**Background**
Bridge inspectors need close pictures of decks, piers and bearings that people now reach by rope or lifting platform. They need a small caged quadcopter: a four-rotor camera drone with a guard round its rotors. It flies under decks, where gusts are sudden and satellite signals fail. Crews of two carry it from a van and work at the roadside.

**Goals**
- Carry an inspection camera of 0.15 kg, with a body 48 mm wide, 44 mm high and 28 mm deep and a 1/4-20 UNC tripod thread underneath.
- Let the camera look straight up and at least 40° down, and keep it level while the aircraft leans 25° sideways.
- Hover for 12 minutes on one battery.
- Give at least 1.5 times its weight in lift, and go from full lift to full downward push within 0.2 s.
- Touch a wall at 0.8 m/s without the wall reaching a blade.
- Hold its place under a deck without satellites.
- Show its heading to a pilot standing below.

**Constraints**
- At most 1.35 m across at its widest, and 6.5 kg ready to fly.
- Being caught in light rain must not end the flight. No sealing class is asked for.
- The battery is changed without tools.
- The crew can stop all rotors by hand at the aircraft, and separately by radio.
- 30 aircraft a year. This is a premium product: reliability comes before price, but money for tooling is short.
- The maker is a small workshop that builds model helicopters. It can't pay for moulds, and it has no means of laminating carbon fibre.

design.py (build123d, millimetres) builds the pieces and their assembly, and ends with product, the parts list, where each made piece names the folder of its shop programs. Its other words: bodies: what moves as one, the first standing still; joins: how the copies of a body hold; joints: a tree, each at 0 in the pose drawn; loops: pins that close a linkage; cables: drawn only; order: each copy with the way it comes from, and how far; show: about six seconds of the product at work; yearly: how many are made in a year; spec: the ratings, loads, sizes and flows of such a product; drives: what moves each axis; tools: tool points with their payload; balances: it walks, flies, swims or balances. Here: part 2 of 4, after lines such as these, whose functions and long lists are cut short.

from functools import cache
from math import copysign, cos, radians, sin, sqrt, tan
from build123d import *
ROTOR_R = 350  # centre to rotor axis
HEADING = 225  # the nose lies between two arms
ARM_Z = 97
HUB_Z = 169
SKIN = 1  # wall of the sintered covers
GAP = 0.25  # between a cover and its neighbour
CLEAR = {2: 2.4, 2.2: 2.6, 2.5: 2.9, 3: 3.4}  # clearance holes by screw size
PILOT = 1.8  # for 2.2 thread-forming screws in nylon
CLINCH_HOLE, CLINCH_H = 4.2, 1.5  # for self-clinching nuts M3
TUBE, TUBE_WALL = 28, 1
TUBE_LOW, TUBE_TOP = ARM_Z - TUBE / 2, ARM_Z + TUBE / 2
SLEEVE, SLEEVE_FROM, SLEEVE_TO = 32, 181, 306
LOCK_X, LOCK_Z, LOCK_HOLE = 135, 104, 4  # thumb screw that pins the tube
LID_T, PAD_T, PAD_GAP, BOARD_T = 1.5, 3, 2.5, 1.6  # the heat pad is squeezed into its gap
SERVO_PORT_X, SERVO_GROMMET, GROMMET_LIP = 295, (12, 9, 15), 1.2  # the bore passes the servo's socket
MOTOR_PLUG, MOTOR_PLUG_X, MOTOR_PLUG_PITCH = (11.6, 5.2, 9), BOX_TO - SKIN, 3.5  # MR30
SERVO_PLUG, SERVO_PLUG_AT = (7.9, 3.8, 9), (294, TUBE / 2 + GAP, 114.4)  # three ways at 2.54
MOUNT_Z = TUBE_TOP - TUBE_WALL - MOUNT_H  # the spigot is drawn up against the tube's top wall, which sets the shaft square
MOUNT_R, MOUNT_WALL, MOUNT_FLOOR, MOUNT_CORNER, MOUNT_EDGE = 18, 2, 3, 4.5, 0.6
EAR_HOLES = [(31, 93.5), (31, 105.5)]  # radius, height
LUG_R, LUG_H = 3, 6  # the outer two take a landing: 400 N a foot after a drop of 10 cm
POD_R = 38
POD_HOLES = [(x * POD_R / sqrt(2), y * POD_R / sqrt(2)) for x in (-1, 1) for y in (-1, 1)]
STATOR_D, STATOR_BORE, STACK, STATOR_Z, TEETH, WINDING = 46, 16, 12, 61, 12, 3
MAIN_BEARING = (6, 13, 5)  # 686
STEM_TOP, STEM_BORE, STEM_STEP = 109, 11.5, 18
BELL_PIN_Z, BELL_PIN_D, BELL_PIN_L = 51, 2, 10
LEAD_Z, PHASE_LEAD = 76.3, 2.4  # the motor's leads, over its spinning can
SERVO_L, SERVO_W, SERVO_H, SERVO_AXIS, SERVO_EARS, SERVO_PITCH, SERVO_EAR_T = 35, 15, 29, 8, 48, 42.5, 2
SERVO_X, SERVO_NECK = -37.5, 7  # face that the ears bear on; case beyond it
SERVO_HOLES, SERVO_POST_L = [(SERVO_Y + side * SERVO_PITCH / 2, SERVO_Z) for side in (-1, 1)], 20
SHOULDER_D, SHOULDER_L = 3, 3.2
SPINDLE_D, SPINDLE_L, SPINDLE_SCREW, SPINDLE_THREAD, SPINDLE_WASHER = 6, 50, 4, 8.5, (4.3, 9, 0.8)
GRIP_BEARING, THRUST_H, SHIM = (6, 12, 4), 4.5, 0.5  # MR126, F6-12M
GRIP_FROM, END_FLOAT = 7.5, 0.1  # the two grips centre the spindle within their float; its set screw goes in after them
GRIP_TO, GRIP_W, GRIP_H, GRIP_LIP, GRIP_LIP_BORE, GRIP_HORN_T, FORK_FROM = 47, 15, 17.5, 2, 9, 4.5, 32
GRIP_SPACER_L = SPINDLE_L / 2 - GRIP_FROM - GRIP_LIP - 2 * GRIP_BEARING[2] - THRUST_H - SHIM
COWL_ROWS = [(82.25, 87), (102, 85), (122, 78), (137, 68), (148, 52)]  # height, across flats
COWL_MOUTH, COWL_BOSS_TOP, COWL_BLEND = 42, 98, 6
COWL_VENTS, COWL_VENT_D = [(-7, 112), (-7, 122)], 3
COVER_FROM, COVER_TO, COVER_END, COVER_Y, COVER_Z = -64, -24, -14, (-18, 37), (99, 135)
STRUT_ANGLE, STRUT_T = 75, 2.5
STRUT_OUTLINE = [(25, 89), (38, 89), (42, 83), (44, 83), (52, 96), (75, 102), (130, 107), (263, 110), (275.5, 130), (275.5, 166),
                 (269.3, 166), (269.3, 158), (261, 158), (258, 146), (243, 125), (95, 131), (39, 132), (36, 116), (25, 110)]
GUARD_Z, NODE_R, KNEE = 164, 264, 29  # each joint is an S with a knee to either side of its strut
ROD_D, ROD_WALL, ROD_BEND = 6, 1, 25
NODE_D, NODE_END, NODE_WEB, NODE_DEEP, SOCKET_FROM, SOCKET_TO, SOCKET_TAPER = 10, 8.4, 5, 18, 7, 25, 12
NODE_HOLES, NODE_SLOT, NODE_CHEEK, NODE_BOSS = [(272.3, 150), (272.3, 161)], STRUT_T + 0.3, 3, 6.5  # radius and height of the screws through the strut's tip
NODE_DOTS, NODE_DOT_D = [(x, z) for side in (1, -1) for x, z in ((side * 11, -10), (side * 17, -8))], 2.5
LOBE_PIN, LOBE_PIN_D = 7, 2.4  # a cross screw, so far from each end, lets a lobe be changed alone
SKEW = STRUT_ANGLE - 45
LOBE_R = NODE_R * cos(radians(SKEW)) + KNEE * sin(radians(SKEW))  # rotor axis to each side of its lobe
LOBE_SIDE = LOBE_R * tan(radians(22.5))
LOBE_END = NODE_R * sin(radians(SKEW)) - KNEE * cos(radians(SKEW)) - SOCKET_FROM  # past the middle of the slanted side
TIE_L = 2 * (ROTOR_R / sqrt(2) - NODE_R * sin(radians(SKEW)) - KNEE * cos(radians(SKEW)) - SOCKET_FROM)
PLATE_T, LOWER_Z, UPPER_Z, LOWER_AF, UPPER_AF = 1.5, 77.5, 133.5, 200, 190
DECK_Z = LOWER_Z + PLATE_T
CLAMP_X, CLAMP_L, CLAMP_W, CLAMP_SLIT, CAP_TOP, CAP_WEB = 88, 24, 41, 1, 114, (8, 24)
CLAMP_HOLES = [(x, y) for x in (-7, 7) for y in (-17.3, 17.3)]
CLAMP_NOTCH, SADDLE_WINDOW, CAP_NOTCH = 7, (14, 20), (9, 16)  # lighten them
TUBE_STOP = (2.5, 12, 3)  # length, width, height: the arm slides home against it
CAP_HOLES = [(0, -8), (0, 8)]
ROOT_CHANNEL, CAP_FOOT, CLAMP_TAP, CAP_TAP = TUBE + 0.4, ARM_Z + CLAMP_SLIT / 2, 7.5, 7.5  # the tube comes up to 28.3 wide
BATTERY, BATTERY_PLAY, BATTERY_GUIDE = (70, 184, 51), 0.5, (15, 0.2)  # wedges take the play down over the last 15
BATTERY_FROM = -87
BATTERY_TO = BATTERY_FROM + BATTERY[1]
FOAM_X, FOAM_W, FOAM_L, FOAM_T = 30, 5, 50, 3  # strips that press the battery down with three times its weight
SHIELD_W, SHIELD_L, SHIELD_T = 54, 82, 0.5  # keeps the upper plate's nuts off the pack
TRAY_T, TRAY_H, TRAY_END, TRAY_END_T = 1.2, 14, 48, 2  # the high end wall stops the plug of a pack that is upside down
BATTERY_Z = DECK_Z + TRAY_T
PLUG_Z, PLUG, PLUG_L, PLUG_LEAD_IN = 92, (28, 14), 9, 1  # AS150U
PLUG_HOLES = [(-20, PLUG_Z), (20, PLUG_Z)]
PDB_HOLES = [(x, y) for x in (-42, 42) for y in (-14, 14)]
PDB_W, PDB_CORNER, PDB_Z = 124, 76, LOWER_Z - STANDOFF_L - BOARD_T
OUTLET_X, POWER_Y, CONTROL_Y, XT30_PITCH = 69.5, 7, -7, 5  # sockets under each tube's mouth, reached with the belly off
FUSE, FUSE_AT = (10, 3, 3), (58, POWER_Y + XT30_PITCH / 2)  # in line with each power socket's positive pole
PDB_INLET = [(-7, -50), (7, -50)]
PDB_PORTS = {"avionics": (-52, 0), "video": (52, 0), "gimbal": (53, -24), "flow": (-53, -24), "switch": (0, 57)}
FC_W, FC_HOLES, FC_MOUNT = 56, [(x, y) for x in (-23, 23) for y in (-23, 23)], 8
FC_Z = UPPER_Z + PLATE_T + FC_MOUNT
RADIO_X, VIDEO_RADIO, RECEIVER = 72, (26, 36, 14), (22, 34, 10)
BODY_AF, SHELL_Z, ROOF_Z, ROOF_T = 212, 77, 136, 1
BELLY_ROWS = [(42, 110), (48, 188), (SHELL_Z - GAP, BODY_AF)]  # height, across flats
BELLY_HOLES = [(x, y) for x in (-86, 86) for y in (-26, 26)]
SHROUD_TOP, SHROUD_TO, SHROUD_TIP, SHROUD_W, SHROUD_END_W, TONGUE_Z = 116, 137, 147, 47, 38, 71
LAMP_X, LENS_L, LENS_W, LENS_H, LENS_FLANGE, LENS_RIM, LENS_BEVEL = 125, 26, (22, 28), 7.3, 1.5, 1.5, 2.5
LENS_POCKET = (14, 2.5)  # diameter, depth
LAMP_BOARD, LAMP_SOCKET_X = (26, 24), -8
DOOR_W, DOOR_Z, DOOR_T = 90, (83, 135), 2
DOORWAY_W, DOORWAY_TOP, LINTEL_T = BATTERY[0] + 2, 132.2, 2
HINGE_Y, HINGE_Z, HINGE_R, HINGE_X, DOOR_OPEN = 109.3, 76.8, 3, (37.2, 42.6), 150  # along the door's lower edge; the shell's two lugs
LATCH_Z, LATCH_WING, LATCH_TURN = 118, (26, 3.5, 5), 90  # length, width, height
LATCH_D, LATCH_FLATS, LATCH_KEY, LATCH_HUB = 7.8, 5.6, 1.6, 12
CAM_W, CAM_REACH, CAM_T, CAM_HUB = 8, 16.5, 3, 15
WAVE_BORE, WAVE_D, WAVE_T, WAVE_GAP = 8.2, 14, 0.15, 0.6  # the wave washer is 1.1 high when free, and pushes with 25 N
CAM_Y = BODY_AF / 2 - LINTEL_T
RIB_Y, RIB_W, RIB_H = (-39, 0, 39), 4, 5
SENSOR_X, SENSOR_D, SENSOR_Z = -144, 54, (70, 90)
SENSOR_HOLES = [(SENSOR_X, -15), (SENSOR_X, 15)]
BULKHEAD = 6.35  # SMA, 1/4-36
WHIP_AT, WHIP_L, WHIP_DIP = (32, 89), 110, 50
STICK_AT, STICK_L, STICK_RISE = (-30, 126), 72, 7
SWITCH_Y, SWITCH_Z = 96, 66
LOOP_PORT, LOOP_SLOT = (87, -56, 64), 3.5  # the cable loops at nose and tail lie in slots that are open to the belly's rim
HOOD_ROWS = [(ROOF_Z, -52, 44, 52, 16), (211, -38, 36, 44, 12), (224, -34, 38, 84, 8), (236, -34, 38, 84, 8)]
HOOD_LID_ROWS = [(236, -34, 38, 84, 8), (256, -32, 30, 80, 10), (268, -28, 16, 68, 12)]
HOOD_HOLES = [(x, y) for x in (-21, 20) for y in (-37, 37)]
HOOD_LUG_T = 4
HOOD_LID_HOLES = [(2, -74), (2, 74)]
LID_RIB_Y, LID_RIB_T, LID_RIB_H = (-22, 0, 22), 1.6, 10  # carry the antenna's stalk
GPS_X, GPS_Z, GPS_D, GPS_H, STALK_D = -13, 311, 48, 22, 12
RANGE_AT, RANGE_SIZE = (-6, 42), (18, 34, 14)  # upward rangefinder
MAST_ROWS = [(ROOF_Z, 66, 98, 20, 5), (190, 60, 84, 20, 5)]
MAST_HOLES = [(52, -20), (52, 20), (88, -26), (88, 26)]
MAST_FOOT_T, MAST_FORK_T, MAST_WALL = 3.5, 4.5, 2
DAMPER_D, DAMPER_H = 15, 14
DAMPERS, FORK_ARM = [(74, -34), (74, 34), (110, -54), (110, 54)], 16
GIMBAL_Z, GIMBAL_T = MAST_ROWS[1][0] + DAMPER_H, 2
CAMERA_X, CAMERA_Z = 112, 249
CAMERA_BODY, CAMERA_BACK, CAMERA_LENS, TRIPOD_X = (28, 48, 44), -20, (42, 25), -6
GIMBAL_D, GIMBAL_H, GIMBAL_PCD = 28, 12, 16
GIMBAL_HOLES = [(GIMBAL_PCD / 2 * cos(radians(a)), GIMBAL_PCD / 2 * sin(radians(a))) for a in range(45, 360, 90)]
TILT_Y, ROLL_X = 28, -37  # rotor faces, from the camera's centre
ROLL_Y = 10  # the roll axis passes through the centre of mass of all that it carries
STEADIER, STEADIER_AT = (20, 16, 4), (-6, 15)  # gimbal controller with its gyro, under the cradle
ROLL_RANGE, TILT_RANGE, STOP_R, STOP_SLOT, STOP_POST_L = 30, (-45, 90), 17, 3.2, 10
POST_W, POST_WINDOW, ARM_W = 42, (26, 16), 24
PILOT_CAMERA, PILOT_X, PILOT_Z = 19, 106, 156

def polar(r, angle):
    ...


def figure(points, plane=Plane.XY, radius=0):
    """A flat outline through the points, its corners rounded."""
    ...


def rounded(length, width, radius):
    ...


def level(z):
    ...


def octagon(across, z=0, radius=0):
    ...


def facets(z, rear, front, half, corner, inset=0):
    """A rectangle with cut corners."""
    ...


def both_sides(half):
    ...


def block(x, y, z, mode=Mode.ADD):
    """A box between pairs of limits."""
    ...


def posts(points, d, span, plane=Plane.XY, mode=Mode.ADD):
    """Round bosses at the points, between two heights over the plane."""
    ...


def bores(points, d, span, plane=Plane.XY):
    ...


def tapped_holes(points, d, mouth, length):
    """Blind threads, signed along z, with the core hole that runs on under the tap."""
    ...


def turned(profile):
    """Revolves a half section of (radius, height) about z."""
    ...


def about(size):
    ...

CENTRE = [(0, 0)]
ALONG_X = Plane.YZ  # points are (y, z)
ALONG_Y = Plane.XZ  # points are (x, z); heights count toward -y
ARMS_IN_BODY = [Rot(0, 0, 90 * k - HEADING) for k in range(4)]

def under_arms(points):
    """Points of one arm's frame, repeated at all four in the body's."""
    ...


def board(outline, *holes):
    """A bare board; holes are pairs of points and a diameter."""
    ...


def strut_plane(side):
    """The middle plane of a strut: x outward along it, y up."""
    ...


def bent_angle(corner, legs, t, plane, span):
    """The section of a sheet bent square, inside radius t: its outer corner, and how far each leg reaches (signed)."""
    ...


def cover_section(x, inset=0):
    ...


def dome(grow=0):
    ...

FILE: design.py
def make_cowl():
    low, top = COWL_ROWS[0][0], COWL_ROWS[-1][0]
    with BuildPart() as bosses:
        with BuildSketch(level(MOUNT_Z + LUG_H)):
            with PolarLocations(POD_R + 3.2, 4, 45):
                RectangleRounded(12, 5.6, 2)
        extrude(amount=COWL_BOSS_TOP - MOUNT_Z - LUG_H)
        add(dome(-SKIN / 2), mode=Mode.INTERSECT)
    with BuildPart() as cowl:
        add(dome())
        extrude(cover_section(COVER_TO), COVER_END - COVER_TO)
        loft([octagon(across - 2.1 * SKIN, z - SKIN * (z - low) / (top - low), COWL_BLEND - SKIN) for z, across in COWL_ROWS], mode=Mode.SUBTRACT)
        extrude(cover_section(COVER_FROM, SKIN), COVER_END - COVER_FROM - SKIN, mode=Mode.SUBTRACT)
        add(bosses.part)
        bores(POD_HOLES, PILOT, (low, COWL_BOSS_TOP))
        bores(CENTRE, COWL_MOUTH, (top - 3, top))
        bores(COWL_VENTS, COWL_VENT_D, about(COWL_ROWS[0][1]), ALONG_Y)
        block((COVER_FROM, -MOUNT_R), about(TUBE + 2 * GAP), (low, TUBE_TOP), Mode.SUBTRACT)
        for side in (1, -1):
            with Locations(strut_plane(side).location * Pos(45, 92.3)):
                Box(30, 80, STRUT_T + 2 * GAP, mode=Mode.SUBTRACT)
    return cowl.part


def make_servo_cover():
    length = COVER_TO - COVER_FROM - GAP
    with BuildPart() as cover:
        extrude(cover_section(COVER_FROM), length)
        chamfer(cover.faces().sort_by(Axis.X)[0].edges(), 0.8)
        extrude(cover_section(COVER_FROM + SKIN, SKIN), length, mode=Mode.SUBTRACT)
        block((COVER_FROM, COVER_TO), about(SLEEVE + 2 * GAP), (COVER_Z[0], ARM_Z + SLEEVE / 2 + GAP), Mode.SUBTRACT)
        add(dome(GAP), mode=Mode.SUBTRACT)
        posts(SERVO_HOLES, 6, (COVER_FROM + 1, SERVO_X - SERVO_EAR_T - SERVO_POST_L), ALONG_X)
        bores(SERVO_HOLES, CLEAR[2.5], (COVER_FROM, SERVO_X), ALONG_X)
    return cover.part


# ---------------------------------------------------------------- guard


def make_strut():
    """x runs outward from the rotor axis, y up."""
    with BuildPart() as strut:
        extrude(figure(STRUT_OUTLINE), STRUT_T)
        fillet([e for e in strut.edges().filter_by(Axis.Z) if 50 < e.center().X < 260 and e.center().Y < 140], 25)
        bores(NODE_HOLES, CLEAR[2.2], (0, STRUT_T))
        bores(EAR_HOLES, CLEAR[3], (0, STRUT_T))
    return strut.part


def make_left_guard_joint():
    """y runs outward along the strut, x toward the lobe."""
    way, knee, full = Vector(*polar(1, -SKEW)), Vector(KNEE, 0), SOCKET_TO - SOCKET_TAPER
    screws, cheek, pin = [(r - NODE_R, z - GUARD_Z) for r, z in NODE_HOLES], NODE_SLOT / 2 + NODE_CHEEK, [tuple(knee + way * (SOCKET_FROM + LOBE_PIN))[:2]]
    (out, top), (_, _), (neck, shoulder) = ((r - NODE_R, z - GUARD_Z) for r, z in STRUT_OUTLINE[9:12])
    with BuildPart() as joint:
        with BuildLine() as path:
            FilletPolyline(-knee - way * full, -knee, knee, knee + way * full, radius=20)
        with BuildSketch(Plane(-knee - way * full, z_dir=way)):
            Circle(NODE_D / 2)
        sweep(path=path.line)
        for end in (1, -1):
            with Locations(Plane((knee + way * (full + SOCKET_TAPER / 2)) * end, z_dir=way * end)):
                Cone(NODE_D / 2, NODE_END / 2, SOCKET_TAPER)
        with BuildSketch(ALONG_Y):
            with BuildLine():
                Polyline((cheek + 1, -NODE_DEEP), (-cheek - 1, -NODE_DEEP))
                Spline((cheek + 1, -NODE_DEEP), (KNEE + 1, -1), tangents=((1, 0), (1, 1.2)))
                Spline((-cheek - 1, -NODE_DEEP), (-KNEE - 1, -1), tangents=((-1, 0), (-1, 1.2)))
                Line((KNEE + 1, -1), (-KNEE - 1, -1))
            make_face()
        extrude(amount=NODE_WEB / 2, both=True)
        block(about(2 * cheek), (0, out), (-NODE_DEEP, top))
        posts(screws, 5.4, (-NODE_SLOT / 2 - NODE_BOSS - 1, -cheek), ALONG_X)
        posts(pin, 5.4, (-NODE_D / 2 - GAP, ROD_D / 2 + NODE_BOSS - 1))
        block(about(NODE_SLOT), about(2 * out), (-NODE_DEEP, shoulder), Mode.SUBTRACT)
        block(about(NODE_SLOT), (neck - 0.2, out), (shoulder, top), Mode.SUBTRACT)
        for end in (1, -1):
            socket = Plane(knee * end, z_dir=way * end)
            bores(CENTRE, ROD_D + 0.3, (SOCKET_FROM, SOCKET_TO + 1), socket)
        bores(screws, PILOT, (-NODE_SLOT / 2 - NODE_BOSS - 1, 0), ALONG_X)
        bores(screws, CLEAR[2.2], (0, cheek), ALONG_X)
        bores(pin, PILOT, (0, NODE_D))
        bores(pin, CLEAR[2.2], (-NODE_D, 0))
        bores(NODE_DOTS, NODE_DOT_D, about(NODE_WEB), ALONG_Y)
    return joint.part


def make_right_guard_joint():
    with BuildPart() as joint:
        add(make_left_guard_joint().mirror(Plane.XZ))
    return joint.part


def lobe_corners():
    x, y = (LOBE_R - LOBE_END) / sqrt(2), (LOBE_R + LOBE_END) / sqrt(2)
    return [(x, -y), (LOBE_R, -LOBE_SIDE), (LOBE_R, LOBE_SIDE), (x, y)]


def lobe_pins():
    x, y = lobe_corners()[-1]
    return [(x + LOBE_PIN / sqrt(2), side * (y - LOBE_PIN / sqrt(2))) for side in (1, -1)]


def make_guard_lobe():
    corners = lobe_corners()
    with BuildPart() as lobe:
        with BuildLine() as path:
            FilletPolyline(*corners, radius=ROD_BEND)
        with BuildSketch(Plane(corners[0], z_dir=(1, 1, 0))):
            Circle(ROD_D / 2)
            Circle(ROD_D / 2 - ROD_WALL, mode=Mode.SUBTRACT)
        sweep(path=path.line)
        bores(lobe_pins(), LOBE_PIN_D, about(2 * ROD_D))
    return lobe.part


def make_guard_link():
    with BuildPart() as link:
        posts(CENTRE, ROD_D, about(TIE_L), ALONG_Y)
        bores(CENTRE, ROD_D - 2 * ROD_WALL, about(TIE_L), ALONG_Y)
    return link.part


# ---------------------------------------------------------------- frame


def clamp_outline(with_stop=False):
    with BuildSketch() as outline:
        RectangleRounded(CLAMP_L, CLAMP_W, 2)
        with GridLocations(0, CLAMP_W - 1.6, 1, 2):
            Circle(CLAMP_NOTCH / 2, mode=Mode.SUBTRACT)
        if with_stop:
            with Locations((-CLAMP_L / 2, 0)):
                Rectangle(2 * TUBE_STOP[0], TUBE_STOP[1])
            offset(amount=3.2)
            offset(amount=-3.2)
    return outline.sketch


def saddle_window():
    return rounded(*SADDLE_WINDOW, 4)


def cap_web():
    return rounded(*CAP_WEB, 3)


def make_root_saddle():
    height, floor = ARM_Z - CLAMP_SLIT / 2 - DECK_Z, TUBE_LOW - DECK_Z
    long, wide, high = TUBE_STOP
    with BuildPart() as saddle:
        extrude(clamp_outline(True), height)
        block(about(2 * CLAMP_L), about(ROOT_CHANNEL), (floor, height), Mode.SUBTRACT)
        block((-CLAMP_L / 2 - long, -CLAMP_L / 2), about(wide), (floor, floor + high))
        extrude(saddle_window(), floor, mode=Mode.SUBTRACT)
        bores(CLAMP_HOLES, CLEAR[3], (0, height))
    return saddle.part


def make_root_cap():
    height = UPPER_Z - CAP_FOOT
    with BuildPart() as cap:
        extrude(clamp_outline(), CAP_TOP - CAP_FOOT)
        extrude(cap_web(), height)
        block(about(CLAMP_L), about(ROOT_CHANNEL), (0, TUBE_TOP - CAP_FOOT), Mode.SUBTRACT)
        block(about(CLAMP_L), about(CAP_NOTCH[0]), (height - CAP_NOTCH[1], height), Mode.SUBTRACT)
        tapped_holes(CLAMP_HOLES, 3, 0, CLAMP_TAP)
        tapped_holes(CAP_HOLES, 3, height, -CAP_TAP)
    return cap.part


CLAMP_SCREWS = under_arms([(CLAMP_X + x, y) for x, y in CLAMP_HOLES])
CAP_SCREWS = under_arms([(CLAMP_X + x, y) for x, y in CAP_HOLES])
NOSE_PORT = (78, 0)  # cable way under the mast


def make_lower_plate():
    with BuildPart() as plate:
        with BuildSketch():
            add(octagon(LOWER_AF, radius=6))
            with GridLocations(0, 78, 1, 2):
                RectangleRounded(52, 66, 8, mode=Mode.SUBTRACT)
            with PolarLocations(OUTLET_X - 4, 4, 45):
                RectangleRounded(18, 34, 4, mode=Mode.SUBTRACT)
            with Locations(PDB_PORTS["avionics"], PDB_PORTS["video"]):
                RectangleRounded(10, 26, 4, mode=Mode.SUBTRACT)
            with PolarLocations(CLAMP_X, 4, 45):
                add(saddle_window(), mode=Mode.SUBTRACT)
            with GridLocations(2 * RADIO_X, 0, 2, 1):
                RectangleRounded(12, 22, 4, mode=Mode.SUBTRACT)
            with GridLocations(2 * RADIO_X - 6, 56, 2, 2):
                RectangleRounded(16, 10, 4, mode=Mode.SUBTRACT)
            with Locations((0, 86)):
                RectangleRounded(52, 12, 5, mode=Mode.SUBTRACT)
            with Locations((0, -LOWER_AF / 2)):
                RectangleRounded(28, 30, 4, mode=Mode.SUBTRACT)  # battery leads
        extrude(amount=PLATE_T)
        bores(CLAMP_SCREWS + PDB_HOLES, CLEAR[3], (0, PLATE_T))
        bores(BELLY_HOLES, CLINCH_HOLE, (0, PLATE_T))
    return plate.part


def make_upper_plate():
    with BuildPart() as plate:
        with BuildSketch():
            add(octagon(UPPER_AF, radius=6))
            with GridLocations(0, 130, 1, 2):
                RectangleRounded(70, 38, 8, mode=Mode.SUBTRACT)
            RectangleRounded(34, 50, 8, mode=Mode.SUBTRACT)
            with Locations((-62, 0)):
                RectangleRounded(46, 60, 8, mode=Mode.SUBTRACT)
            with Locations(NOSE_PORT):
                RectangleRounded(20, 28, 6, mode=Mode.SUBTRACT)
            with GridLocations(92, 88, 2, 2):
                Circle(8, mode=Mode.SUBTRACT)
            with GridLocations(140, 84, 2, 2):
                RectangleRounded(18, 12, 5, mode=Mode.SUBTRACT)
            with GridLocations(94, 142, 2, 2):
                RectangleRounded(8, 18, 3.5, mode=Mode.SUBTRACT)
            with Locations((39, 0)):
                RectangleRounded(14, 22, 5, mode=Mode.SUBTRACT)
        extrude(amount=PLATE_T)
        bores(CAP_SCREWS, CLEAR[3], (0, PLATE_T))
        bores(FC_HOLES + HOOD_HOLES + MAST_HOLES, CLINCH_HOLE, (0, PLATE_T))
    return plate.part


def make_battery_pad():
    with BuildPart() as pad:
        extrude(rounded(FOAM_W, FOAM_L, 2), FOAM_T)
    return pad.part


def make_battery_shield():
    with BuildPart() as shield:
        extrude(rounded(SHIELD_W, SHIELD_L, 3), SHIELD_T)
        bores(FC_HOLES + HOOD_HOLES, CLEAR[3], (0, SHIELD_T))  # a long screw's tip ends within the film's thickness
    return shield.part


def make_battery_tray():
    inner, end, back = BATTERY[0] / 2 + BATTERY_PLAY, BATTERY_FROM - GAP, BATTERY_FROM - GAP - TRAY_END_T
    (guide, snug), screws = BATTERY_GUIDE, [(x, z - DECK_Z) for x, z in PLUG_HOLES]
    side_wall = [(back, 0), (BATTERY_TO, 0), (BATTERY_TO, TRAY_H), (end + 36, TRAY_H), (end, TRAY_END), (back, TRAY_END)]
    with BuildPart() as tray:
        extrude(figure(side_wall, ALONG_X), inner + TRAY_T, both=True)
        block(about(2 * inner), (end, BATTERY_TO), (TRAY_T, TRAY_END), Mode.SUBTRACT)
        block(about(2 * inner + 2 * TRAY_T), (end - 7, back), (TRAY_END - 9, TRAY_END - 7))  # stiffens the wall where a wrong plug lands
        for side in (1, -1):
            block(sorted((side * inner, side * (PDB_HOLES[-1][0] + 4))), about(38), (0, TRAY_T))
            narrow = side * (BATTERY[0] / 2 + snug)
            extrude(figure([(side * inner, end), (narrow, end), (narrow, end + guide), (side * inner, end + 2 * guide)]), TRAY_H)
        with BuildSketch():
            with GridLocations(0, 82, 1, 2):
                RectangleRounded(54, 70, 8)
        extrude(amount=TRAY_T, mode=Mode.SUBTRACT)
        bores(PDB_HOLES, CLEAR[3], (0, TRAY_T))
        block(about(PLUG[0] + 0.4), (back, end), (PLUG_Z - DECK_Z - PLUG[1] / 2 - 0.2, PLUG_Z - DECK_Z + PLUG[1] / 2 + 0.2), Mode.SUBTRACT)
        posts(screws, 6, (-end + 1, -end + 7), ALONG_Y)
        bores(screws, PILOT, (-end, -end + 7), ALONG_Y)
    return tray.part


def make_battery():
    wide, _, high = BATTERY
    with BuildPart() as battery:
        block(about(wide), (BATTERY_FROM, BATTERY_TO), (0, high))
        fillet(battery.edges(), 2)
        block(about(PLUG[0] - 3), (BATTERY_FROM - PLUG_L, BATTERY_FROM), (PLUG_Z - BATTERY_Z - PLUG[1] / 2 + 1.5, PLUG_Z - BATTERY_Z + PLUG[1] / 2 - 1.5))
        chamfer(battery.faces().sort_by(Axis.Y)[0].edges(), PLUG_LEAD_IN)
    return battery.part


def make_battery_strap():
    """A loop of webbing on the pack's end; it lies flat behind the door, and springs out when that opens."""
    with BuildPart() as strap:
        with BuildSketch(ALONG_X):
            with Locations((BATTERY_TO + 4, 16)):
                SlotOverall(26, 8, rotation=90)
                SlotOverall(24.4, 6.4, rotation=90, mode=Mode.SUBTRACT)
        extrude(amount=10, both=True)
    return strap.part


def make_battery_socket():
    """Its mouth is at y = 0 and faces +y; the leads leave underneath."""
    with BuildPart() as socket:
        block(about(PLUG[0]), (-16, 0), about(PLUG[1]))
        block(about(2 * PLUG_HOLES[1][0] + 7), (-9, -7), about(PLUG[1]))
        block(about(PLUG[0] - 3), (-PLUG_L, 0), about(PLUG[1] - 3), Mode.SUBTRACT)
        chamfer(socket.faces().sort_by(Axis.Y)[-1].inner_wires()[0].edges(), PLUG_LEAD_IN)
        bores([(x, 0) for x, _ in PLUG_HOLES], CLEAR[2.2], (7, 9), ALONG_Y)
    return socket.part


def make_power_board():
    outlets = under_arms([(OUTLET_X, POWER_Y + y) for y in about(XT30_PITCH)])
    return board(octagon(2 * PDB_CORNER) & rounded(PDB_W, PDB_W, 2), (PDB_HOLES, 3.2), (PDB_INLET, 4.4), (outlets, 1.8))


def make_arm_fuse():
    with BuildPart() as fuse:
        block(about(FUSE[0]), about(FUSE[1]), (0, FUSE[2]))
    return fuse.part


def make_flight_controller():
    return board(rounded(FC_W, FC_W, 2), (FC_HOLES, 3.2))


def make_lamp_board():
    return board(rounded(*LAMP_BOARD, 2))


def plug_half(length, width, height, socket):
    """A keyed plug or its socket: one corner is cut off, and the plug's nose is tight in the socket."""
    def keyed(inset):
        x, y = width / 2 - inset, length / 2 - inset
        return figure([(-x, -y), (x, -y), (x, y - 1.2), (x - 1.2, y), (-x, y)])
    with BuildPart() as half:
        extrude(keyed(0).moved(Pos(0, 0, 0 if socket else height)), height if socket else 5)
        extrude(keyed(0.7 if socket else 0.69).moved(Pos(0, 0, 2)), height - 2, mode=Mode.SUBTRACT if socket else Mode.ADD)
    return half.part


def make_power_socket():
    return plug_half(10.2, 5.2, 9, True)  # XT30


def make_power_plug():
    return plug_half(10.2, 5.2, 9, False)


def make_control_socket():
    return plug_half(14.9, 5.75, 7, True)  # XH, five ways


def make_control_plug():
    return plug_half(14.9, 5.75, 7, False)


def make_motor_socket():
    return plug_half(*MOTOR_PLUG, True)


def make_motor_plug():
    return plug_half(*MOTOR_PLUG, False)


def make_servo_socket():
    return plug_half(*SERVO_PLUG, True)


def make_servo_plug():
    return plug_half(*SERVO_PLUG, False)


# ---------------------------------------------------------------- body


def shroud(z, tip, inset=0):
    """Plan of an arm root's shroud at one height."""
    return figure(both_sides([(tip - inset, SHROUD_END_W / 2 - inset), (BODY_AF / 2 - 12, SHROUD_W / 2 - inset)]), level(z))


def hinge_lug():
    """Seen along the hinge: the eye, its web to the wall, and the nose that the open door lies on."""
    face = BODY_AF / 2 + DOOR_T - HINGE_Y
    with BuildSketch() as lug:
        with Locations((HINGE_Y, HINGE_Z)):
            Circle(HINGE_R)
            add(figure([(face, 0), (face, 9.5), (1, 9.5), (HINGE_R, 0)]), rotation=-DOOR_OPEN)
            Circle(BELL_PIN_D / 2, mode=Mode.SUBTRACT)
        add(figure([(BODY_AF / 2 - SKIN, SHELL_Z), (HINGE_Y - HINGE_R / 2, SHELL_Z), (HINGE_Y, HINGE_Z + HINGE_R), (BODY_AF / 2 - SKIN, HINGE_Z + HINGE_R)]))
    return lug.sketch


def make_shell():
    wall, roof = BODY_AF / 2, ROOF_Z - ROOF_T
    with BuildPart() as root:
        loft([shroud(SHELL_Z, SHROUD_TIP), shroud(SHROUD_TOP, SHROUD_TO)])
        loft([figure(both_sides([(tip, SHROUD_END_W / 2 + 1), (tip - 2.5, SHROUD_END_W / 2 + 1)]), level(z)) for z, tip in ((SHELL_Z, SHROUD_TIP), (SHROUD_TOP, SHROUD_TO))])  # bead round its end
        posts([(LOCK_X, LOCK_Z)], 8, (-TUBE / 2, -SHROUD_END_W / 2 - 1.5), ALONG_Y)
    with BuildPart() as root_room:
        loft([shroud(SHELL_Z, SHROUD_TIP, SKIN), shroud(SHROUD_TOP - SKIN, SHROUD_TO + 0.4, SKIN)])
        posts([(LOCK_X, LOCK_Z)], 8, (-TUBE / 2, -SHROUD_W), ALONG_Y, Mode.SUBTRACT)
        block((wall, SHROUD_TIP + 1), about(TUBE + 2 * GAP), (SHELL_Z, TUBE_TOP + GAP))
        posts([(LOCK_X, LOCK_Z)], 4, (-TUBE / 2, -SHROUD_W), ALONG_Y)
    with BuildPart() as shell:
        extrude(octagon(BODY_AF, SHELL_Z, 3), ROOF_Z - SHELL_Z)
        chamfer(shell.faces().sort_by(Axis.Z)[-1].edges(), SKIN / 2)
        posts(CAP_SCREWS, 8.6, (roof, roof + 3))  # blisters over the frame's screws
        for y in RIB_Y:
            block((wall - 1, wall + RIB_H), (y - RIB_W / 2, y + RIB_W / 2), (SHELL_Z, roof))
        posts([(SENSOR_X, 0)], SENSOR_D, SENSOR_Z)
        block((SENSOR_X, 1 - wall), about(30), (SHELL_Z, SENSOR_Z[1]))
        with Locations(*ARMS_IN_BODY):
            add(root.part)
        extrude(octagon(BODY_AF - 2 * SKIN, SHELL_Z, 2), roof - SHELL_Z, mode=Mode.SUBTRACT)
        with Locations(*ARMS_IN_BODY):
            add(root_room.part, mode=Mode.SUBTRACT)
        bores([(SENSOR_X, 0)], SENSOR_D - 2 * SKIN, (SENSOR_Z[0], SENSOR_Z[1] - 2))
        block((SENSOR_X, 2 - wall), about(30 - 2 * SKIN), (SHELL_Z + SKIN, SENSOR_Z[1] - 2), Mode.SUBTRACT)
        bores(SENSOR_HOLES, CLEAR[2.5], (SHELL_Z, SENSOR_Z[1]))
        with BuildSketch(ALONG_Y):  # the sensor's lead lies in a slot that is open below
            with Locations((SENSOR_X + 6, SENSOR_Z[0])):
                SlotCenterToCenter(2 * (SHELL_Z - SENSOR_Z[0]), LOOP_SLOT, rotation=90)
        extrude(amount=SENSOR_D, mode=Mode.SUBTRACT)
        block(about(2 * HINGE_X[1]), (wall - LINTEL_T, wall - SKIN), (SHELL_Z, roof))  # frames the doorway
        block(about(DOORWAY_W), (wall - 8, wall), (DECK_Z, DOORWAY_TOP), Mode.SUBTRACT)
        for x in (HINGE_X[0], -HINGE_X[1]):
            extrude(ALONG_X.offset(x) * hinge_lug(), HINGE_X[1] - HINGE_X[0], dir=(1, 0, 0))
        bores([WHIP_AT], BULKHEAD + 0.25, (wall - 2, wall), ALONG_Y)
        bores([STICK_AT], BULKHEAD + 0.25, (wall - 2, wall), ALONG_X)
        block((-48, 41), about(58), (roof, ROOF_Z), Mode.SUBTRACT)  # under the hood
        bores([NOSE_PORT], 20, (roof, ROOF_Z))
        bores(CAP_SCREWS, 6.6, (roof, roof + 2))
        bores(HOOD_HOLES + MAST_HOLES, CLEAR[3], (roof, ROOF_Z))
    return shell.part


def lens_outline(grow=0):
    half, (inner, outer) = LENS_L / 2 + grow, LENS_W
    return figure(both_sides([(half, outer / 2 + grow), (-half, inner / 2 + grow)]), radius=4 + grow)


def make_belly():
    top, floor = BELLY_ROWS[-1][0], TONGUE_Z + SKIN
    with BuildPart() as tongue:
        loft([shroud(TONGUE_Z, SHROUD_TIP - 2, 1), shroud(top, SHROUD_TIP)])
        block((SHROUD_TIP - 3.5, SHROUD_TIP - 2), about(TUBE), (top - 1, TUBE_LOW - GAP))
    with BuildPart() as tongue_room:
        extrude(shroud(floor, SHROUD_TIP - 1.2, 2.3), top - floor)
        extrude(lens_outline(0.1).moved(Pos(LAMP_X, 0, TONGUE_Z)), 2 * SKIN)
    with BuildPart() as skin:
        loft([octagon(across, z, 3) for z, across in BELLY_ROWS], ruled=True)
    with BuildPart() as bosses:
        posts(BELLY_HOLES, 6.4 + 2 * SKIN, (BELLY_ROWS[0][0], top))
        add(skin.part, mode=Mode.INTERSECT)
        posts(BELLY_HOLES, 7, (top - 1, LOWER_Z))
    with BuildPart() as scoop:
        with BuildSketch(ALONG_Y.offset(-SWITCH_Y + SKIN)):
            with Locations((0, top)):
                Ellipse(30 + SKIN, 21 + SKIN)
        extrude(amount=-14)
        add(skin.part, mode=Mode.INTERSECT)
    with BuildPart() as belly:
        add(skin.part)
        with Locations(*ARMS_IN_BODY):
            add(tongue.part)
        loft([octagon(across - 2.2 * SKIN, z + SKIN * (z < top), 2) for z, across in BELLY_ROWS], ruled=True, mode=Mode.SUBTRACT)
        with Locations(*ARMS_IN_BODY):
            add(tongue_room.part, mode=Mode.SUBTRACT)
        add(bosses.part)
        add(scoop.part)
        with BuildSketch(ALONG_Y.offset(-SWITCH_Y)):
            with Locations((0, top)):
                Ellipse(30, 21)
            with Locations((0, top)):
                Rectangle(70, 2 * SKIN, mode=Mode.SUBTRACT)
        extrude(amount=-14, mode=Mode.SUBTRACT)
        bores([(0, SWITCH_Z)], BULKHEAD + 0.25, (-SWITCH_Y, -SWITCH_Y + SKIN), ALONG_Y)
        bores(BELLY_HOLES, 6.4, (BELLY_ROWS[0][0], LOWER_Z - 3))
        bores(BELLY_HOLES, CLEAR[3], (LOWER_Z - 3, LOWER_Z))
        for end in (1, -1):
            with BuildSketch(Plane((end * LOOP_PORT[0], LOOP_PORT[1], top), x_dir=(0, 0, 1), z_dir=(end, -1, 0))):
                SlotCenterToCenter(2 * (top - LOOP_PORT[2] + 0.5), LOOP_SLOT)
            extrude(amount=8, both=True, mode=Mode.SUBTRACT)
    return belly.part


def make_lens():
    """z = 0 is the back of its flange; it looks down."""
    with BuildPart() as lens:
        extrude(lens_outline(), -LENS_H - LENS_FLANGE)
        chamfer(lens.faces().sort_by(Axis.Z)[0].edges(), LENS_BEVEL)
        extrude(lens_outline(LENS_RIM), -LENS_FLANGE)
        bores(CENTRE, LENS_POCKET[0], (-LENS_POCKET[1], 0))
    return lens.part


def make_battery_door():
    wall, (low, top), half = BODY_AF / 2, DOOR_Z, HINGE_X[0] - 0.3
    peg = CAM_W / 2 + 1.5
    with BuildPart() as door:
        with BuildSketch(ALONG_Y.offset(-wall)):
            with Locations((0, (low + top) / 2)):
                RectangleRounded(DOOR_W, top - low, 2)
        extrude(amount=-DOOR_T)
        chamfer(door.faces().sort_by(Axis.Y)[-1].edges(), 0.8)
        block(about(2 * half), (wall, wall + DOOR_T), (HINGE_Z, low + 1))
        posts([(HINGE_Y, HINGE_Z)], 2 * HINGE_R, about(2 * half), ALONG_X)
        for side in (1, -1):
            bores([(HINGE_Y, HINGE_Z)], BELL_PIN_D + 0.3, (side * half, side * (half - 5.5)), ALONG_X)
        for x in (-24, 24):  # ribs that hold the battery on its socket
            block((x - 0.8, x + 0.8), (BATTERY_TO + BATTERY_PLAY, wall), (low + 5, LATCH_Z))
        posts([(0, LATCH_Z)], CAM_HUB, (-wall, -CAM_Y - WAVE_GAP), ALONG_Y)
        posts([(-peg, LATCH_Z + 9), (9, LATCH_Z - peg)], 3, (-wall, CAM_T - CAM_Y), ALONG_Y)  # the latch's two stops
        bores([(0, LATCH_Z)], LATCH_D + 0.4, (-wall - DOOR_T, -CAM_Y), ALONG_Y)
    return door.part


def latch_key(grow=0):
    """The end of the latch's shaft, with two flats."""
    with BuildSketch() as key:
        Circle(LATCH_D / 2 + grow)
        Rectangle(LATCH_FLATS + 2 * grow, 2 * LATCH_D, mode=Mode.INTERSECT)
    return key.sketch


def make_door_latch():
    """z = 0 is the cam's face and +z points out of the door; +y is up when it is shut."""
    (long, wide, high), face = LATCH_WING, BODY_AF / 2 + DOOR_T - CAM_Y
    with BuildPart() as latch:
        with BuildSketch(level(face + GAP)):
            SlotOverall(long, wide)
            SlotCenterPoint((0, -long / 4), (0, 0), wide)
        extrude(amount=high)
        posts(CENTRE, LATCH_HUB, (face, face + 1.5))
        posts(CENTRE, LATCH_D, (0, face))
        extrude(latch_key(), -LATCH_KEY)
        bores(CENTRE, PILOT, (-LATCH_KEY, face + 0.5))
    return latch.part


def make_latch_cam():
    """It reaches up behind the lintel."""
    with BuildPart() as cam:
        with BuildSketch():
            SlotCenterPoint((0, (CAM_REACH - CAM_W / 2) / 2), (0, 0), CAM_W)
            Circle(CAM_HUB / 2)
        extrude(amount=-CAM_T)
        extrude(latch_key(0.1), -LATCH_KEY, mode=Mode.SUBTRACT)
        bores(CENTRE, CLEAR[2.2], (-CAM_T, 0))
    return cam.part

def make_hood():
    low, top = HOOD_ROWS[0][0], HOOD_ROWS[-1][0]
    with BuildPart() as hood:
        loft([facets(*row) for row in HOOD_ROWS], ruled=True)
        flare = [SKIN * (low < z < top) for z, *_ in HOOD_ROWS]  # keeps the wall thick where the sides lean out and the back leans in
        loft([facets(z + up, rear + up / 3, *rest, inset=SKIN) for (z, rear, *rest), up in zip(HOOD_ROWS, flare)], ruled=True, mode=Mode.SUBTRACT)
        for x, y in HOOD_HOLES:
            block((x - 5, x + 5), sorted((y * 0.88, y / abs(y) * (HOOD_ROWS[0][3] - 1))), (low, low + HOOD_LUG_T))
        bores(HOOD_HOLES, CLEAR[3], (low, low + HOOD_LUG_T))
        posts(HOOD_LID_HOLES, 6, (HOOD_ROWS[2][0] - 2, top))
        bores(HOOD_LID_HOLES, PILOT, (top - 9, top))
    return hood.part


def make_hood_lid():
    low, top = HOOD_LID_ROWS[0][0], HOOD_LID_ROWS[-1][0]
    (x, y), (wide, long, _) = RANGE_AT, RANGE_SIZE
    with BuildPart() as skin:
        loft([facets(*row) for row in HOOD_LID_ROWS], ruled=True)
    with BuildPart() as bosses:
        posts(HOOD_LID_HOLES, 5 + 2 * SKIN, (low, top))
        for rib in LID_RIB_Y:
            block(HOOD_LID_ROWS[0][1:3], (rib - LID_RIB_T / 2, rib + LID_RIB_T / 2), (top - LID_RIB_H, top))
        block((GPS_X - LID_RIB_T / 2, GPS_X + LID_RIB_T / 2), (LID_RIB_Y[0], LID_RIB_Y[-1]), (top - LID_RIB_H, top))
        add(skin.part, mode=Mode.INTERSECT)
    with BuildPart() as lid:
        add(skin.part)
        loft([facets(z - SKIN * (z > low), *rest, inset=1.1 * SKIN) for z, *rest in HOOD_LID_ROWS], ruled=True, mode=Mode.SUBTRACT)
        add(bosses.part)
        posts([(GPS_X, 0)], STALK_D, (top - LID_RIB_H, GPS_Z))
        with Locations((GPS_X, 0, GPS_Z - 4)):
            Cone(STALK_D / 2, GPS_D / 2 - 8, 8)
        bores([(GPS_X, 0)], STALK_D - 3, (top - LID_RIB_H, GPS_Z))
        bores(HOOD_LID_HOLES, 5, (low + 2, top))
        bores(HOOD_LID_HOLES, CLEAR[2.2], (low, low + 2))
        bores([(x, y - 7), (x, y + 7)], 11, (top - 2, top))  # the rangefinder's eyes
    return lid.part


# ---------------------------------------------------------------- camera mount


def fork():
    """Two arms and a cross bar that join the four dampers."""
    with BuildSketch() as outline:
        for start, end in ((0, 1), (0, 2), (1, 3)):
            SlotCenterPoint((Vector(DAMPERS[start]) + Vector(DAMPERS[end])) / 2, DAMPERS[end], FORK_ARM)
    return outline.sketch


def make_mast():
    (low, _, front, half, _), (top, *_) = MAST_ROWS
    with BuildPart() as mast:
        loft([facets(*row) for row in MAST_ROWS])
        extrude(figure(both_sides([(front - 4, 32), (80, 32), (47, 25)]), level(low), 3), MAST_FOOT_T)
        extrude(level(top) * fork(), -MAST_FORK_T)
        for side in (1, -1):  # the pilot camera's cheeks
            block((84, PILOT_X + 5), sorted((side * PILOT_CAMERA / 2, side * (PILOT_CAMERA / 2 + 2))), (PILOT_Z - 6, PILOT_Z + 6))
        loft([facets(*row, inset=MAST_WALL) for row in MAST_ROWS], mode=Mode.SUBTRACT)
        extrude(facets(*MAST_ROWS[-1], inset=MAST_WALL / 2), -MAST_WALL)  # a roof keeps rain out of the cable way and off the radio
        bores(MAST_HOLES, CLEAR[3], (low, low + MAST_FOOT_T))
        bores(DAMPERS, CLEAR[3], (top - MAST_FORK_T, top))
        bores([(PILOT_X, PILOT_Z)], CLEAR[2], about(2 * half), ALONG_Y)
        bores([(0, PILOT_Z)], 7, (80, front), ALONG_X)
    return mast.part


def stop_slot(start, end):
    """The arc in which a stop screw runs, a degree longer than the axis's range at each end."""
    with BuildSketch() as slot:
        SlotArc(Edge.make_circle(STOP_R, start_angle=start - 1, end_angle=end + 1), STOP_SLOT)
    return slot.sketch


def motor_face(outline, slot=None, stop=None):
    """An upright of the gimbal about its motor's axis: the motor's four screws, and a stop slot or the hole of a stop screw."""
    with BuildSketch() as face:
        add(outline)
        with Locations(*GIMBAL_HOLES):
            Circle(CLEAR[2.5] / 2, mode=Mode.SUBTRACT)
        Circle(4, mode=Mode.SUBTRACT)
        if slot:
            add(stop_slot(*slot), mode=Mode.SUBTRACT)
        if stop:
            with Locations(stop):
                Circle(CLEAR[2.5] / 2, mode=Mode.SUBTRACT)
    return face.sketch


def tongue(width, start, end, radius):
    """A strip along y whose far end is rounded."""
    with BuildSketch() as strip:
        with Locations((0, (start + end) / 2)):
            Rectangle(width, end - start)
        fillet(strip.vertices().group_by(Axis.Y)[-1], radius)
    return strip.sketch


POST_X = CAMERA_X + ROLL_X - GIMBAL_H - GIMBAL_T  # back of the frame's post
BEND = 2 * GIMBAL_T  # from an outer corner to the end of its bend


def gimbal_post():
    low = GIMBAL_Z + BEND - CAMERA_Z
    with BuildSketch() as outline:
        add(tongue(POST_W, low, 15, 6))
        with Locations((0, low + 6 + POST_WINDOW[1] / 2)):
            RectangleRounded(*POST_WINDOW, 5, mode=Mode.SUBTRACT)
    return motor_face(outline.sketch, slot=(-ROLL_RANGE, ROLL_RANGE))


def gimbal_deck():
    with BuildSketch() as deck:
        add(fork())
        with Locations((POST_X + BEND + 3, ROLL_Y)):
            Rectangle(6, POST_W)
        with Locations((DAMPERS[-1][0], 0)):
            Rectangle(FORK_ARM - 4, 2 * DAMPERS[-1][1])
        with Locations(*DAMPERS):
            Circle(CLEAR[3] / 2, mode=Mode.SUBTRACT)
    return deck.sketch


def make_gimbal_frame():
    with BuildPart() as frame:
        extrude(bent_angle((POST_X, 0), (BEND + 1, BEND + 1), GIMBAL_T, ALONG_Y.offset(-ROLL_Y), about(POST_W)), POST_W)
        extrude(gimbal_deck(), GIMBAL_T)
        extrude(Plane((POST_X, ROLL_Y, CAMERA_Z - GIMBAL_Z), (0, 1, 0), (1, 0, 0)) * gimbal_post(), GIMBAL_T)
    return frame.part


ELBOW_Y = TILT_Y + GIMBAL_H + GIMBAL_T  # outside of the roll arm's side leg


def roll_arm_leg(reach, stop):
    """Drawn along y, from the bend up to its motor's axis at the origin."""
    return motor_face(tongue(ARM_W, BEND - reach, ARM_W / 2, ARM_W / 2 - 1), stop=(0, -stop))


def make_roll_arm():
    """Its origin is the camera's centre."""
    with BuildPart() as arm:
        extrude(bent_angle((ROLL_X, ELBOW_Y), (BEND + 1, -BEND - 1), GIMBAL_T, Plane.XY, about(ARM_W)), ARM_W)
        extrude(Plane((ROLL_X, ROLL_Y, 0), (0, 0, 1), (1, 0, 0)) * roll_arm_leg(ELBOW_Y - ROLL_Y, STOP_R), GIMBAL_T)
        extrude(Plane((0, ELBOW_Y - GIMBAL_T, 0), (0, 0, 1), (0, 1, 0)) * roll_arm_leg(-ROLL_X, STOP_R), GIMBAL_T)
    return arm.part


CRADLE_X, CRADLE_Z = (-21, 12), -CAMERA_BODY[2] / 2 - GIMBAL_T


def cradle_upright():
    with BuildSketch() as outline:
        with Locations((sum(CRADLE_X) / 2, 0)):
            add(tongue(CRADLE_X[1] - CRADLE_X[0], CRADLE_Z + BEND, 21, 10))
    return motor_face(outline.sketch, slot=(180 - TILT_RANGE[1], 180 - TILT_RANGE[0]))


def cradle_floor():
    with BuildSketch() as floor:
        Polygon((CRADLE_X[0], TILT_Y - BEND), (CRADLE_X[0], -10), (TRIPOD_X + 11, -10), (CRADLE_X[1], 12), (CRADLE_X[1], TILT_Y - BEND), align=None)
        fillet(floor.vertices().group_by(Axis.Y)[0], 5)
        with Locations((TRIPOD_X, 0)):
            Circle(3.3, mode=Mode.SUBTRACT)  # 1/4-20 UNC
    return floor.sketch


def make_camera_cradle():
    """Its origin is the camera's centre."""
    with BuildPart() as cradle:
        extrude(bent_angle((TILT_Y, CRADLE_Z), (-BEND - 1, BEND + 1), GIMBAL_T, ALONG_X, CRADLE_X), CRADLE_X[1] - CRADLE_X[0])
        extrude(level(CRADLE_Z) * cradle_floor(), GIMBAL_T)
        extrude(ALONG_Y.offset(-TILT_Y) * cradle_upright(), GIMBAL_T)
    return cradle.part


# ---------------------------------------------------------------- bought units


def make_gimbal_stator():
    """The mounting face is z = 0; the rotor's is GIMBAL_H above it."""
    with BuildPart() as stator:
        posts(CENTRE, GIMBAL_D, (0, 6))
        posts(CENTRE, GIMBAL_D - 5, (6, GIMBAL_H - 5.1))
        bores(GIMBAL_HOLES, 2.5, (0, 4.6))
        bores(CENTRE, 7, (0, GIMBAL_H))
    return stator.part


def make_gimbal_rotor():
    with BuildPart() as rotor:
        posts(CENTRE, GIMBAL_D, (6.1, GIMBAL_H))
        chamfer(rotor.faces().sort_by(Axis.Z)[-1].edges(), 1)
        bores(CENTRE, GIMBAL_D - 4.9, (6, GIMBAL_H - 5))
        bores(GIMBAL_HOLES, 2.5, (GIMBAL_H - 4.6, GIMBAL_H))
        bores(CENTRE, 7, (0, GIMBAL_H))
    return rotor.part


def make_camera():
    (deep, wide, high), (lens, reach) = CAMERA_BODY, CAMERA_LENS
    with BuildPart() as camera:
        block((CAMERA_BACK, CAMERA_BACK + deep), about(wide), about(high))
        fillet(camera.edges().filter_by(Axis.X), 14)
        fillet(camera.edges().group_by(Axis.X)[0], 6)
        posts(CENTRE, lens, (CAMERA_BACK + deep, reach - 7), ALONG_X)
        posts(CENTRE, lens - 4, (reach - 7, reach), ALONG_X)
        chamfer(camera.faces().sort_by(Axis.X)[-1].edges(), 1)
        bores(CENTRE, lens - 12, (reach - 4, reach), ALONG_X)
        bores([(TRIPOD_X, 0)], 6.35, (-high / 2, 6 - high / 2))
    return camera.part


def make_camera_glass():
    r = CAMERA_LENS[0] / 2 - 6
    with BuildPart() as glass:
        with BuildSketch(Plane.XZ):
            with BuildLine():
                Polyline((0, 3.5), (0, 0), (r, 0), (r, 1))
                TangentArc((0, 3.5), (r, 1), tangent=(1, 0))
            make_face()
        revolve(axis=Axis.Z)
    return glass.part


def make_pilot_camera():
    with BuildPart() as camera:
        Box(14, PILOT_CAMERA, PILOT_CAMERA)
        fillet(camera.edges().filter_by(Axis.X), 2)
        posts(CENTRE, 14, (7, 16), ALONG_X)
        bores(CENTRE, 9, (15, 16), ALONG_X)
        for side in (1, -1):
            bores(CENTRE, 2, (side * PILOT_CAMERA / 2, side * (PILOT_CAMERA / 2 - 4)), ALONG_Y)
    return camera.part


def make_damper():
    r = DAMPER_D / 2
    with BuildPart() as damper:
        turned([(0, 0), (r - 1.5, 0), (r - 1.5, 2), (r, 5), (r, DAMPER_H - 5), (r - 1.5, DAMPER_H - 2), (r - 1.5, DAMPER_H), (0, DAMPER_H)])
        bores(CENTRE, 3, (0, 5))
        bores(CENTRE, 3, (DAMPER_H - 5, DAMPER_H))
    return damper.part


def make_soft_mount():
    with BuildPart() as mount:
        posts(CENTRE, 7, (0, FC_MOUNT))
        posts(CENTRE, 3, (-3, 0))
        bores(CENTRE, 3, (FC_MOUNT - 5.5, FC_MOUNT))
    return mount.part


def module(size):
    with BuildPart() as case:
        block(about(size[0]), about(size[1]), (0, size[2]))
        fillet(case.edges().filter_by(Axis.Z), 2)
    return case.part


def make_video_radio():
    return module(VIDEO_RADIO)


def make_receiver():
    return module(RECEIVER)


def make_gimbal_controller():
    return module(STEADIER)


def make_rangefinder():
    with BuildPart() as finder:
        add(module(RANGE_SIZE))
        posts([(0, -7), (0, 7)], 10.5, (RANGE_SIZE[2], RANGE_SIZE[2] + SKIN))
    return finder.part


def make_satellite_receiver():
    with BuildPart() as puck:
        posts(CENTRE, GPS_D, (0, GPS_H))
        fillet(puck.faces().sort_by(Axis.Z)[-1].edges(), 13)
        fillet(puck.faces().sort_by(Axis.Z)[0].edges(), 7)
    return puck.part


def make_flow_sensor():
    """Its mounting face is z = 0; it looks down."""
    with BuildPart() as sensor:
        posts(CENTRE, SENSOR_D - 14, (-15, 0))
        posts(CENTRE, SENSOR_D - 4, (-17, -15))
        bores([(9, 0), (-7, -8), (-7, 8)], 11, (-17, -15))
        bores([(x - SENSOR_X, y) for x, y in SENSOR_HOLES], 2.5, (-6, 0))
    return sensor.part


def antenna(length, d, angle):
    """An SMA bulkhead whose thread points to -z, with a knuckle and a rod leaning toward +x."""
    with BuildPart() as rod:
        posts(CENTRE, BULKHEAD, (-6, 0))
        posts(CENTRE, 9, (0, 6))
        with Locations((0, 0, 8)):
            Sphere(4.2)
        lean = Plane((0, 0, 8), z_dir=(sin(radians(angle)), 0, cos(radians(angle))))
        posts(CENTRE, max(d, 4), (0, 14), lean)
        posts(CENTRE, d, (14, length), lean)
    return rod.part


def make_whip_antenna():
    return antenna(WHIP_L, 2.2, WHIP_DIP)


def make_stick_antenna():
    return antenna(STICK_L, 6, STICK_RISE)


def make_grommet(hole, bore, lip):
    """The tube's outside is z = 0."""
    with BuildPart() as grommet:
        posts(CENTRE, lip, (0, GROMMET_LIP))
        posts(CENTRE, lip, (-TUBE_WALL - GROMMET_LIP, -TUBE_WALL))
        fillet(grommet.edges(), 0.4 * GROMMET_LIP)
        posts(CENTRE, hole, (-TUBE_WALL, 0))
        bores(CENTRE, bore, (-TUBE_WALL - GROMMET_LIP, GROMMET_LIP))
    return grommet.part


def make_safety_switch():
    with BuildPart() as switch:
        posts(CENTRE, BULKHEAD, (-12, 0))
        posts(CENTRE, 10, (0, 2))
        posts(CENTRE, 6, (2, 4))
    return switch.part


def make_bulkhead_nut():
    with BuildPart() as nut:
        with BuildSketch():
            RegularPolygon(4, 6, major_radius=False)
            Circle(BULKHEAD / 2, mode=Mode.SUBTRACT)
        extrude(amount=2)
    return nut.part


# ---------------------------------------------------------------- standard parts

CAP_HEADS = {2: (3.8, 1.5), 2.5: (4.5, 2), 3: (5.5, 2.5), 4: (7, 3)}  # ISO 4762: head, key
BUTTON_HEADS = {2.5: (4.7, 1.4, 1.5), 3: (5.7, 1.65, 2), 6.35: (11, 3.4, 4)}  # ISO 7380: head, height, key
PAN_HEADS = {2.2: (4.2, 1.8), 2.9: (5.5, 2.4)}


def key_socket(across, top, depth):
    extrude(level(top) * hexagon(across), -depth, mode=Mode.SUBTRACT)


def shank(d, length):
    return [(0, -length), (0.38 * d, -length), (d / 2, 0.12 * d - length), (d / 2, 0)]


@cache
def make_cap_screw(d, length):
    head, key = CAP_HEADS[d]
    with BuildPart() as screw:
        turned(shank(d, length) + [(head / 2, 0), (head / 2, 0.9 * d), (head / 2 - 0.1 * d, d), (0, d)])
        key_socket(key, d, 0.55 * d)
    return screw.part


@cache
def make_button_screw(d, length):
    head, high, key = BUTTON_HEADS[d]
    with BuildPart() as screw:
        turned(shank(d, length) + [(head / 2, 0), (head / 2, 0.15 * high), (0.42 * head, 0.55 * high), (0.25 * head, high), (0, high)])
        key_socket(key, high, 0.6 * high)
    return screw.part


@cache
def make_tapping_screw(d, length):
    head, high = PAN_HEADS[d]
    with BuildPart() as screw:
        turned([(0, -length), (0.1 * d, -length), (d / 2, 0.8 * d - length), (d / 2, 0), (head / 2, 0), (head / 2, 0.55 * high), (head / 3, high), (0, high)])
        with Locations((0, 0, high)), PolarLocations(0, 2, angular_range=180):
            Box(head / 2, 0.25 * d, high, mode=Mode.SUBTRACT)
    return screw.part


def make_set_screw(length):
    with BuildPart() as screw:
        turned(shank(3, length) + [(0, 0)])
        key_socket(1.5, 0, 1.6)
    return screw.part


def make_shoulder_screw():
    """z = 0 is the shoulder's seat."""
    with BuildPart() as screw:
        turned(shank(2, 4) + [(SHOULDER_D / 2 - 0.025, 0), (SHOULDER_D / 2 - 0.025, SHOULDER_L), (2.5, SHOULDER_L), (2.5, SHOULDER_L + 2), (0, SHOULDER_L + 2)])
        key_socket(1.5, SHOULDER_L + 2, 1.3)
    return screw.part


def make_thumb_screw():
    with BuildPart() as screw:
        turned(shank(3, 10) + [(3, 0), (3, 5), (6, 5), (6, 7.5), (0, 7.5)])
    return screw.part


def hexagon(across):
    return figure([polar(across / sqrt(3), a) for a in range(0, 360, 60)])


def make_lock_nut():
    with BuildPart() as nut:
        extrude(hexagon(7), 3.2)
        posts(CENTRE, 6.6, (3.2, 5))
        bores(CENTRE, 4, (0, 5))
    return nut.part


def make_clinch_nut():
    with BuildPart() as nut:
        posts(CENTRE, 6.3, (0, CLINCH_H))
        posts(CENTRE, CLINCH_HOLE, (-0.9, 0))
        bores(CENTRE, 3, (-0.9, CLINCH_H))
    return nut.part


def make_servo_post():
    with BuildPart() as post:
        extrude(hexagon(4.5), SERVO_POST_L)
        turned(shank(2.5, 6) + [(0, 0)])
        bores(CENTRE, 2.5, (SERVO_POST_L - 8, SERVO_POST_L))
    return post.part


def make_stop_post():
    with BuildPart() as post:
        extrude(hexagon(4), STOP_POST_L)
        bores(CENTRE, 2.5, (0, STOP_POST_L))
    return post.part


def make_spring_pin():
    with BuildPart() as pin:
        posts(CENTRE, BELL_PIN_D, about(BELL_PIN_L))
        chamfer(pin.edges().filter_by(GeomType.CIRCLE), 0.2)
        bores(CENTRE, BELL_PIN_D - 0.8, about(BELL_PIN_L))
        block((0, BELL_PIN_D), about(0.24), about(BELL_PIN_L), Mode.SUBTRACT)
    return pin.part


def make_ring(bore, outside, low, top):
    with BuildPart() as ring:
        posts(CENTRE, outside, (low, top))
        bores(CENTRE, bore, (low, top))
    return ring.part


def make_shim_ring():
    with BuildPart() as ring:
        with BuildSketch():
            Circle(GRIP_BEARING[1] / 2)
            Circle(SPINDLE_D / 2 + 0.03, mode=Mode.SUBTRACT)  # the hole runs a little over the shaft
        extrude(amount=SHIM)
    return ring.part


def make_wave_washer():
    """Three waves, at their working height."""
    def rim(d):
        wave, turns = (WAVE_GAP - WAVE_T) / 2, [radians(a) for a in range(0, 360, 10)]
        return Edge.make_spline([(d / 2 * cos(a), d / 2 * sin(a), wave + wave * cos(3 * a)) for a in turns], periodic=True)

    with BuildPart() as washer:
        extrude(Face.make_surface_from_curves(rim(WAVE_BORE), rim(WAVE_D)), WAVE_T, dir=UP)
    return washer.part


def make_dowel(d, length):
    with BuildPart() as pin:
        posts(CENTRE, d, (0, length))
        chamfer(pin.edges().filter_by(GeomType.CIRCLE), d / 10)
    return pin.part


def make_inner_ring(bore, outside, width):
    return make_ring(bore, bore + 0.315 * (outside - bore), 0, width)


def make_outer_ring(bore, outside, width):
    """With its balls and shields, which lie a little under the faces."""
    r, land, top = (bore + 0.315 * (outside - bore)) / 2 + 0.03, (outside - 0.3 * (outside - bore)) / 2, outside / 2
    with BuildPart() as ring:
        turned([(r, 0.3), (land, 0.3), (land, 0), (top, 0), (top, width), (land, width), (land, width - 0.3), (r, width - 0.3)])
    return ring.part


def make_thrust_race():
    """The grip's washer with the caged balls."""
    bore, outside, _ = GRIP_BEARING
    with BuildPart() as race:
        turned([(bore / 2 + 0.2, 0), (outside / 2, 0), (outside / 2, 1), (outside / 2 - 0.3, 1), (outside / 2 - 0.3, THRUST_H - 1), (bore / 2 + 0.2, THRUST_H - 1)])
    return race.part


# ---------------------------------------------------------------- places

UP, DOWN, OUT, IN, LEFT, RIGHT = (0, 0, 1), (0, 0, -1), (1, 0, 0), (-1, 0, 0), (0, 1, 0), (0, -1, 0)
BODY = Rot(0, 0, HEADING)
ARMS = [Rot(0, 0, 90 * k) for k in range(4)]
ROTORS = [arm * Pos(ROTOR_R, 0) for arm in ARMS]
HALVES = [rotor * Rot(0, 0, a) for rotor in ROTORS for a in (0, 180)]  # one for each blade
STRUTS = [rotor * strut_plane(side).location for rotor in ROTORS for side in (1, -1)]
SENSE = [1, -1, 1, -1]  # 1 turns anticlockwise, seen from above
CAMERA = BODY * Pos(CAMERA_X, 0, CAMERA_Z)
LENS_Z = TONGUE_Z + SKIN + LENS_FLANGE
PDB_TOP, FC_TOP = PDB_Z + BOARD_T, FC_Z + BOARD_T
SOCKET_Y = BATTERY_FROM - GAP
RANGE_Z = HOOD_LID_ROWS[-1][0] - SKIN - RANGE_SIZE[2]
THRUST_AT = GRIP_LIP + GRIP_BEARING[2] + GRIP_SPACER_L  # along the grip
SPINDLE_END = SPINDLE_L / 2 - GRIP_FROM


def at(x, y, z, way=UP, x_way=None):
    """A place whose z points that way."""
    return Plane((x, y, z), x_dir=x_way, z_dir=way).location


def on(points, z, way=UP):
    return [at(x, y, z, way) for x, y in points]


def each(frames, piece, *places):
    """A copy of the piece at each place of each frame."""
    return [frame * place * piece for frame in frames for place in places or [Location()]]


GRIPS = [half * at(GRIP_FROM, 0, HUB_Z, OUT, LEFT) for half in HALVES]
ROLL_MOTOR = CAMERA * at(ROLL_X - GIMBAL_H, ROLL_Y, 0, OUT, LEFT)
TILT_MOTOR = CAMERA * at(0, TILT_Y + GIMBAL_H, 0, RIGHT, OUT)
GIMBAL_MOTORS = [ROLL_MOTOR, TILT_MOTOR]
WHIP = BODY * at(WHIP_AT[0], -BODY_AF / 2, WHIP_AT[1], RIGHT, DOWN)
STICK = BODY * at(BODY_AF / 2, *STICK_AT, OUT, UP)
SWITCH = BODY * at(0, SWITCH_Y, SWITCH_Z, LEFT, OUT)
LATCH = BODY * at(0, CAM_Y, LATCH_Z, LEFT, IN)
MOTOR_PLUGS = [arm * at(MOTOR_PLUG_X, 0, LEAD_Z, OUT, UP) for arm in ARMS]
SERVO_PLUGS = [arm * at(*SERVO_PLUG_AT, LEFT, UP) for arm in ARMS]
STRUT_SIDES = list(zip(STRUTS, (1, -1) * 4))

if __name__ == "__main__":
    main_bearings = [Pos(0, 0, STATOR_Z), Pos(0, 0, STEM_TOP - MAIN_BEARING[2])]
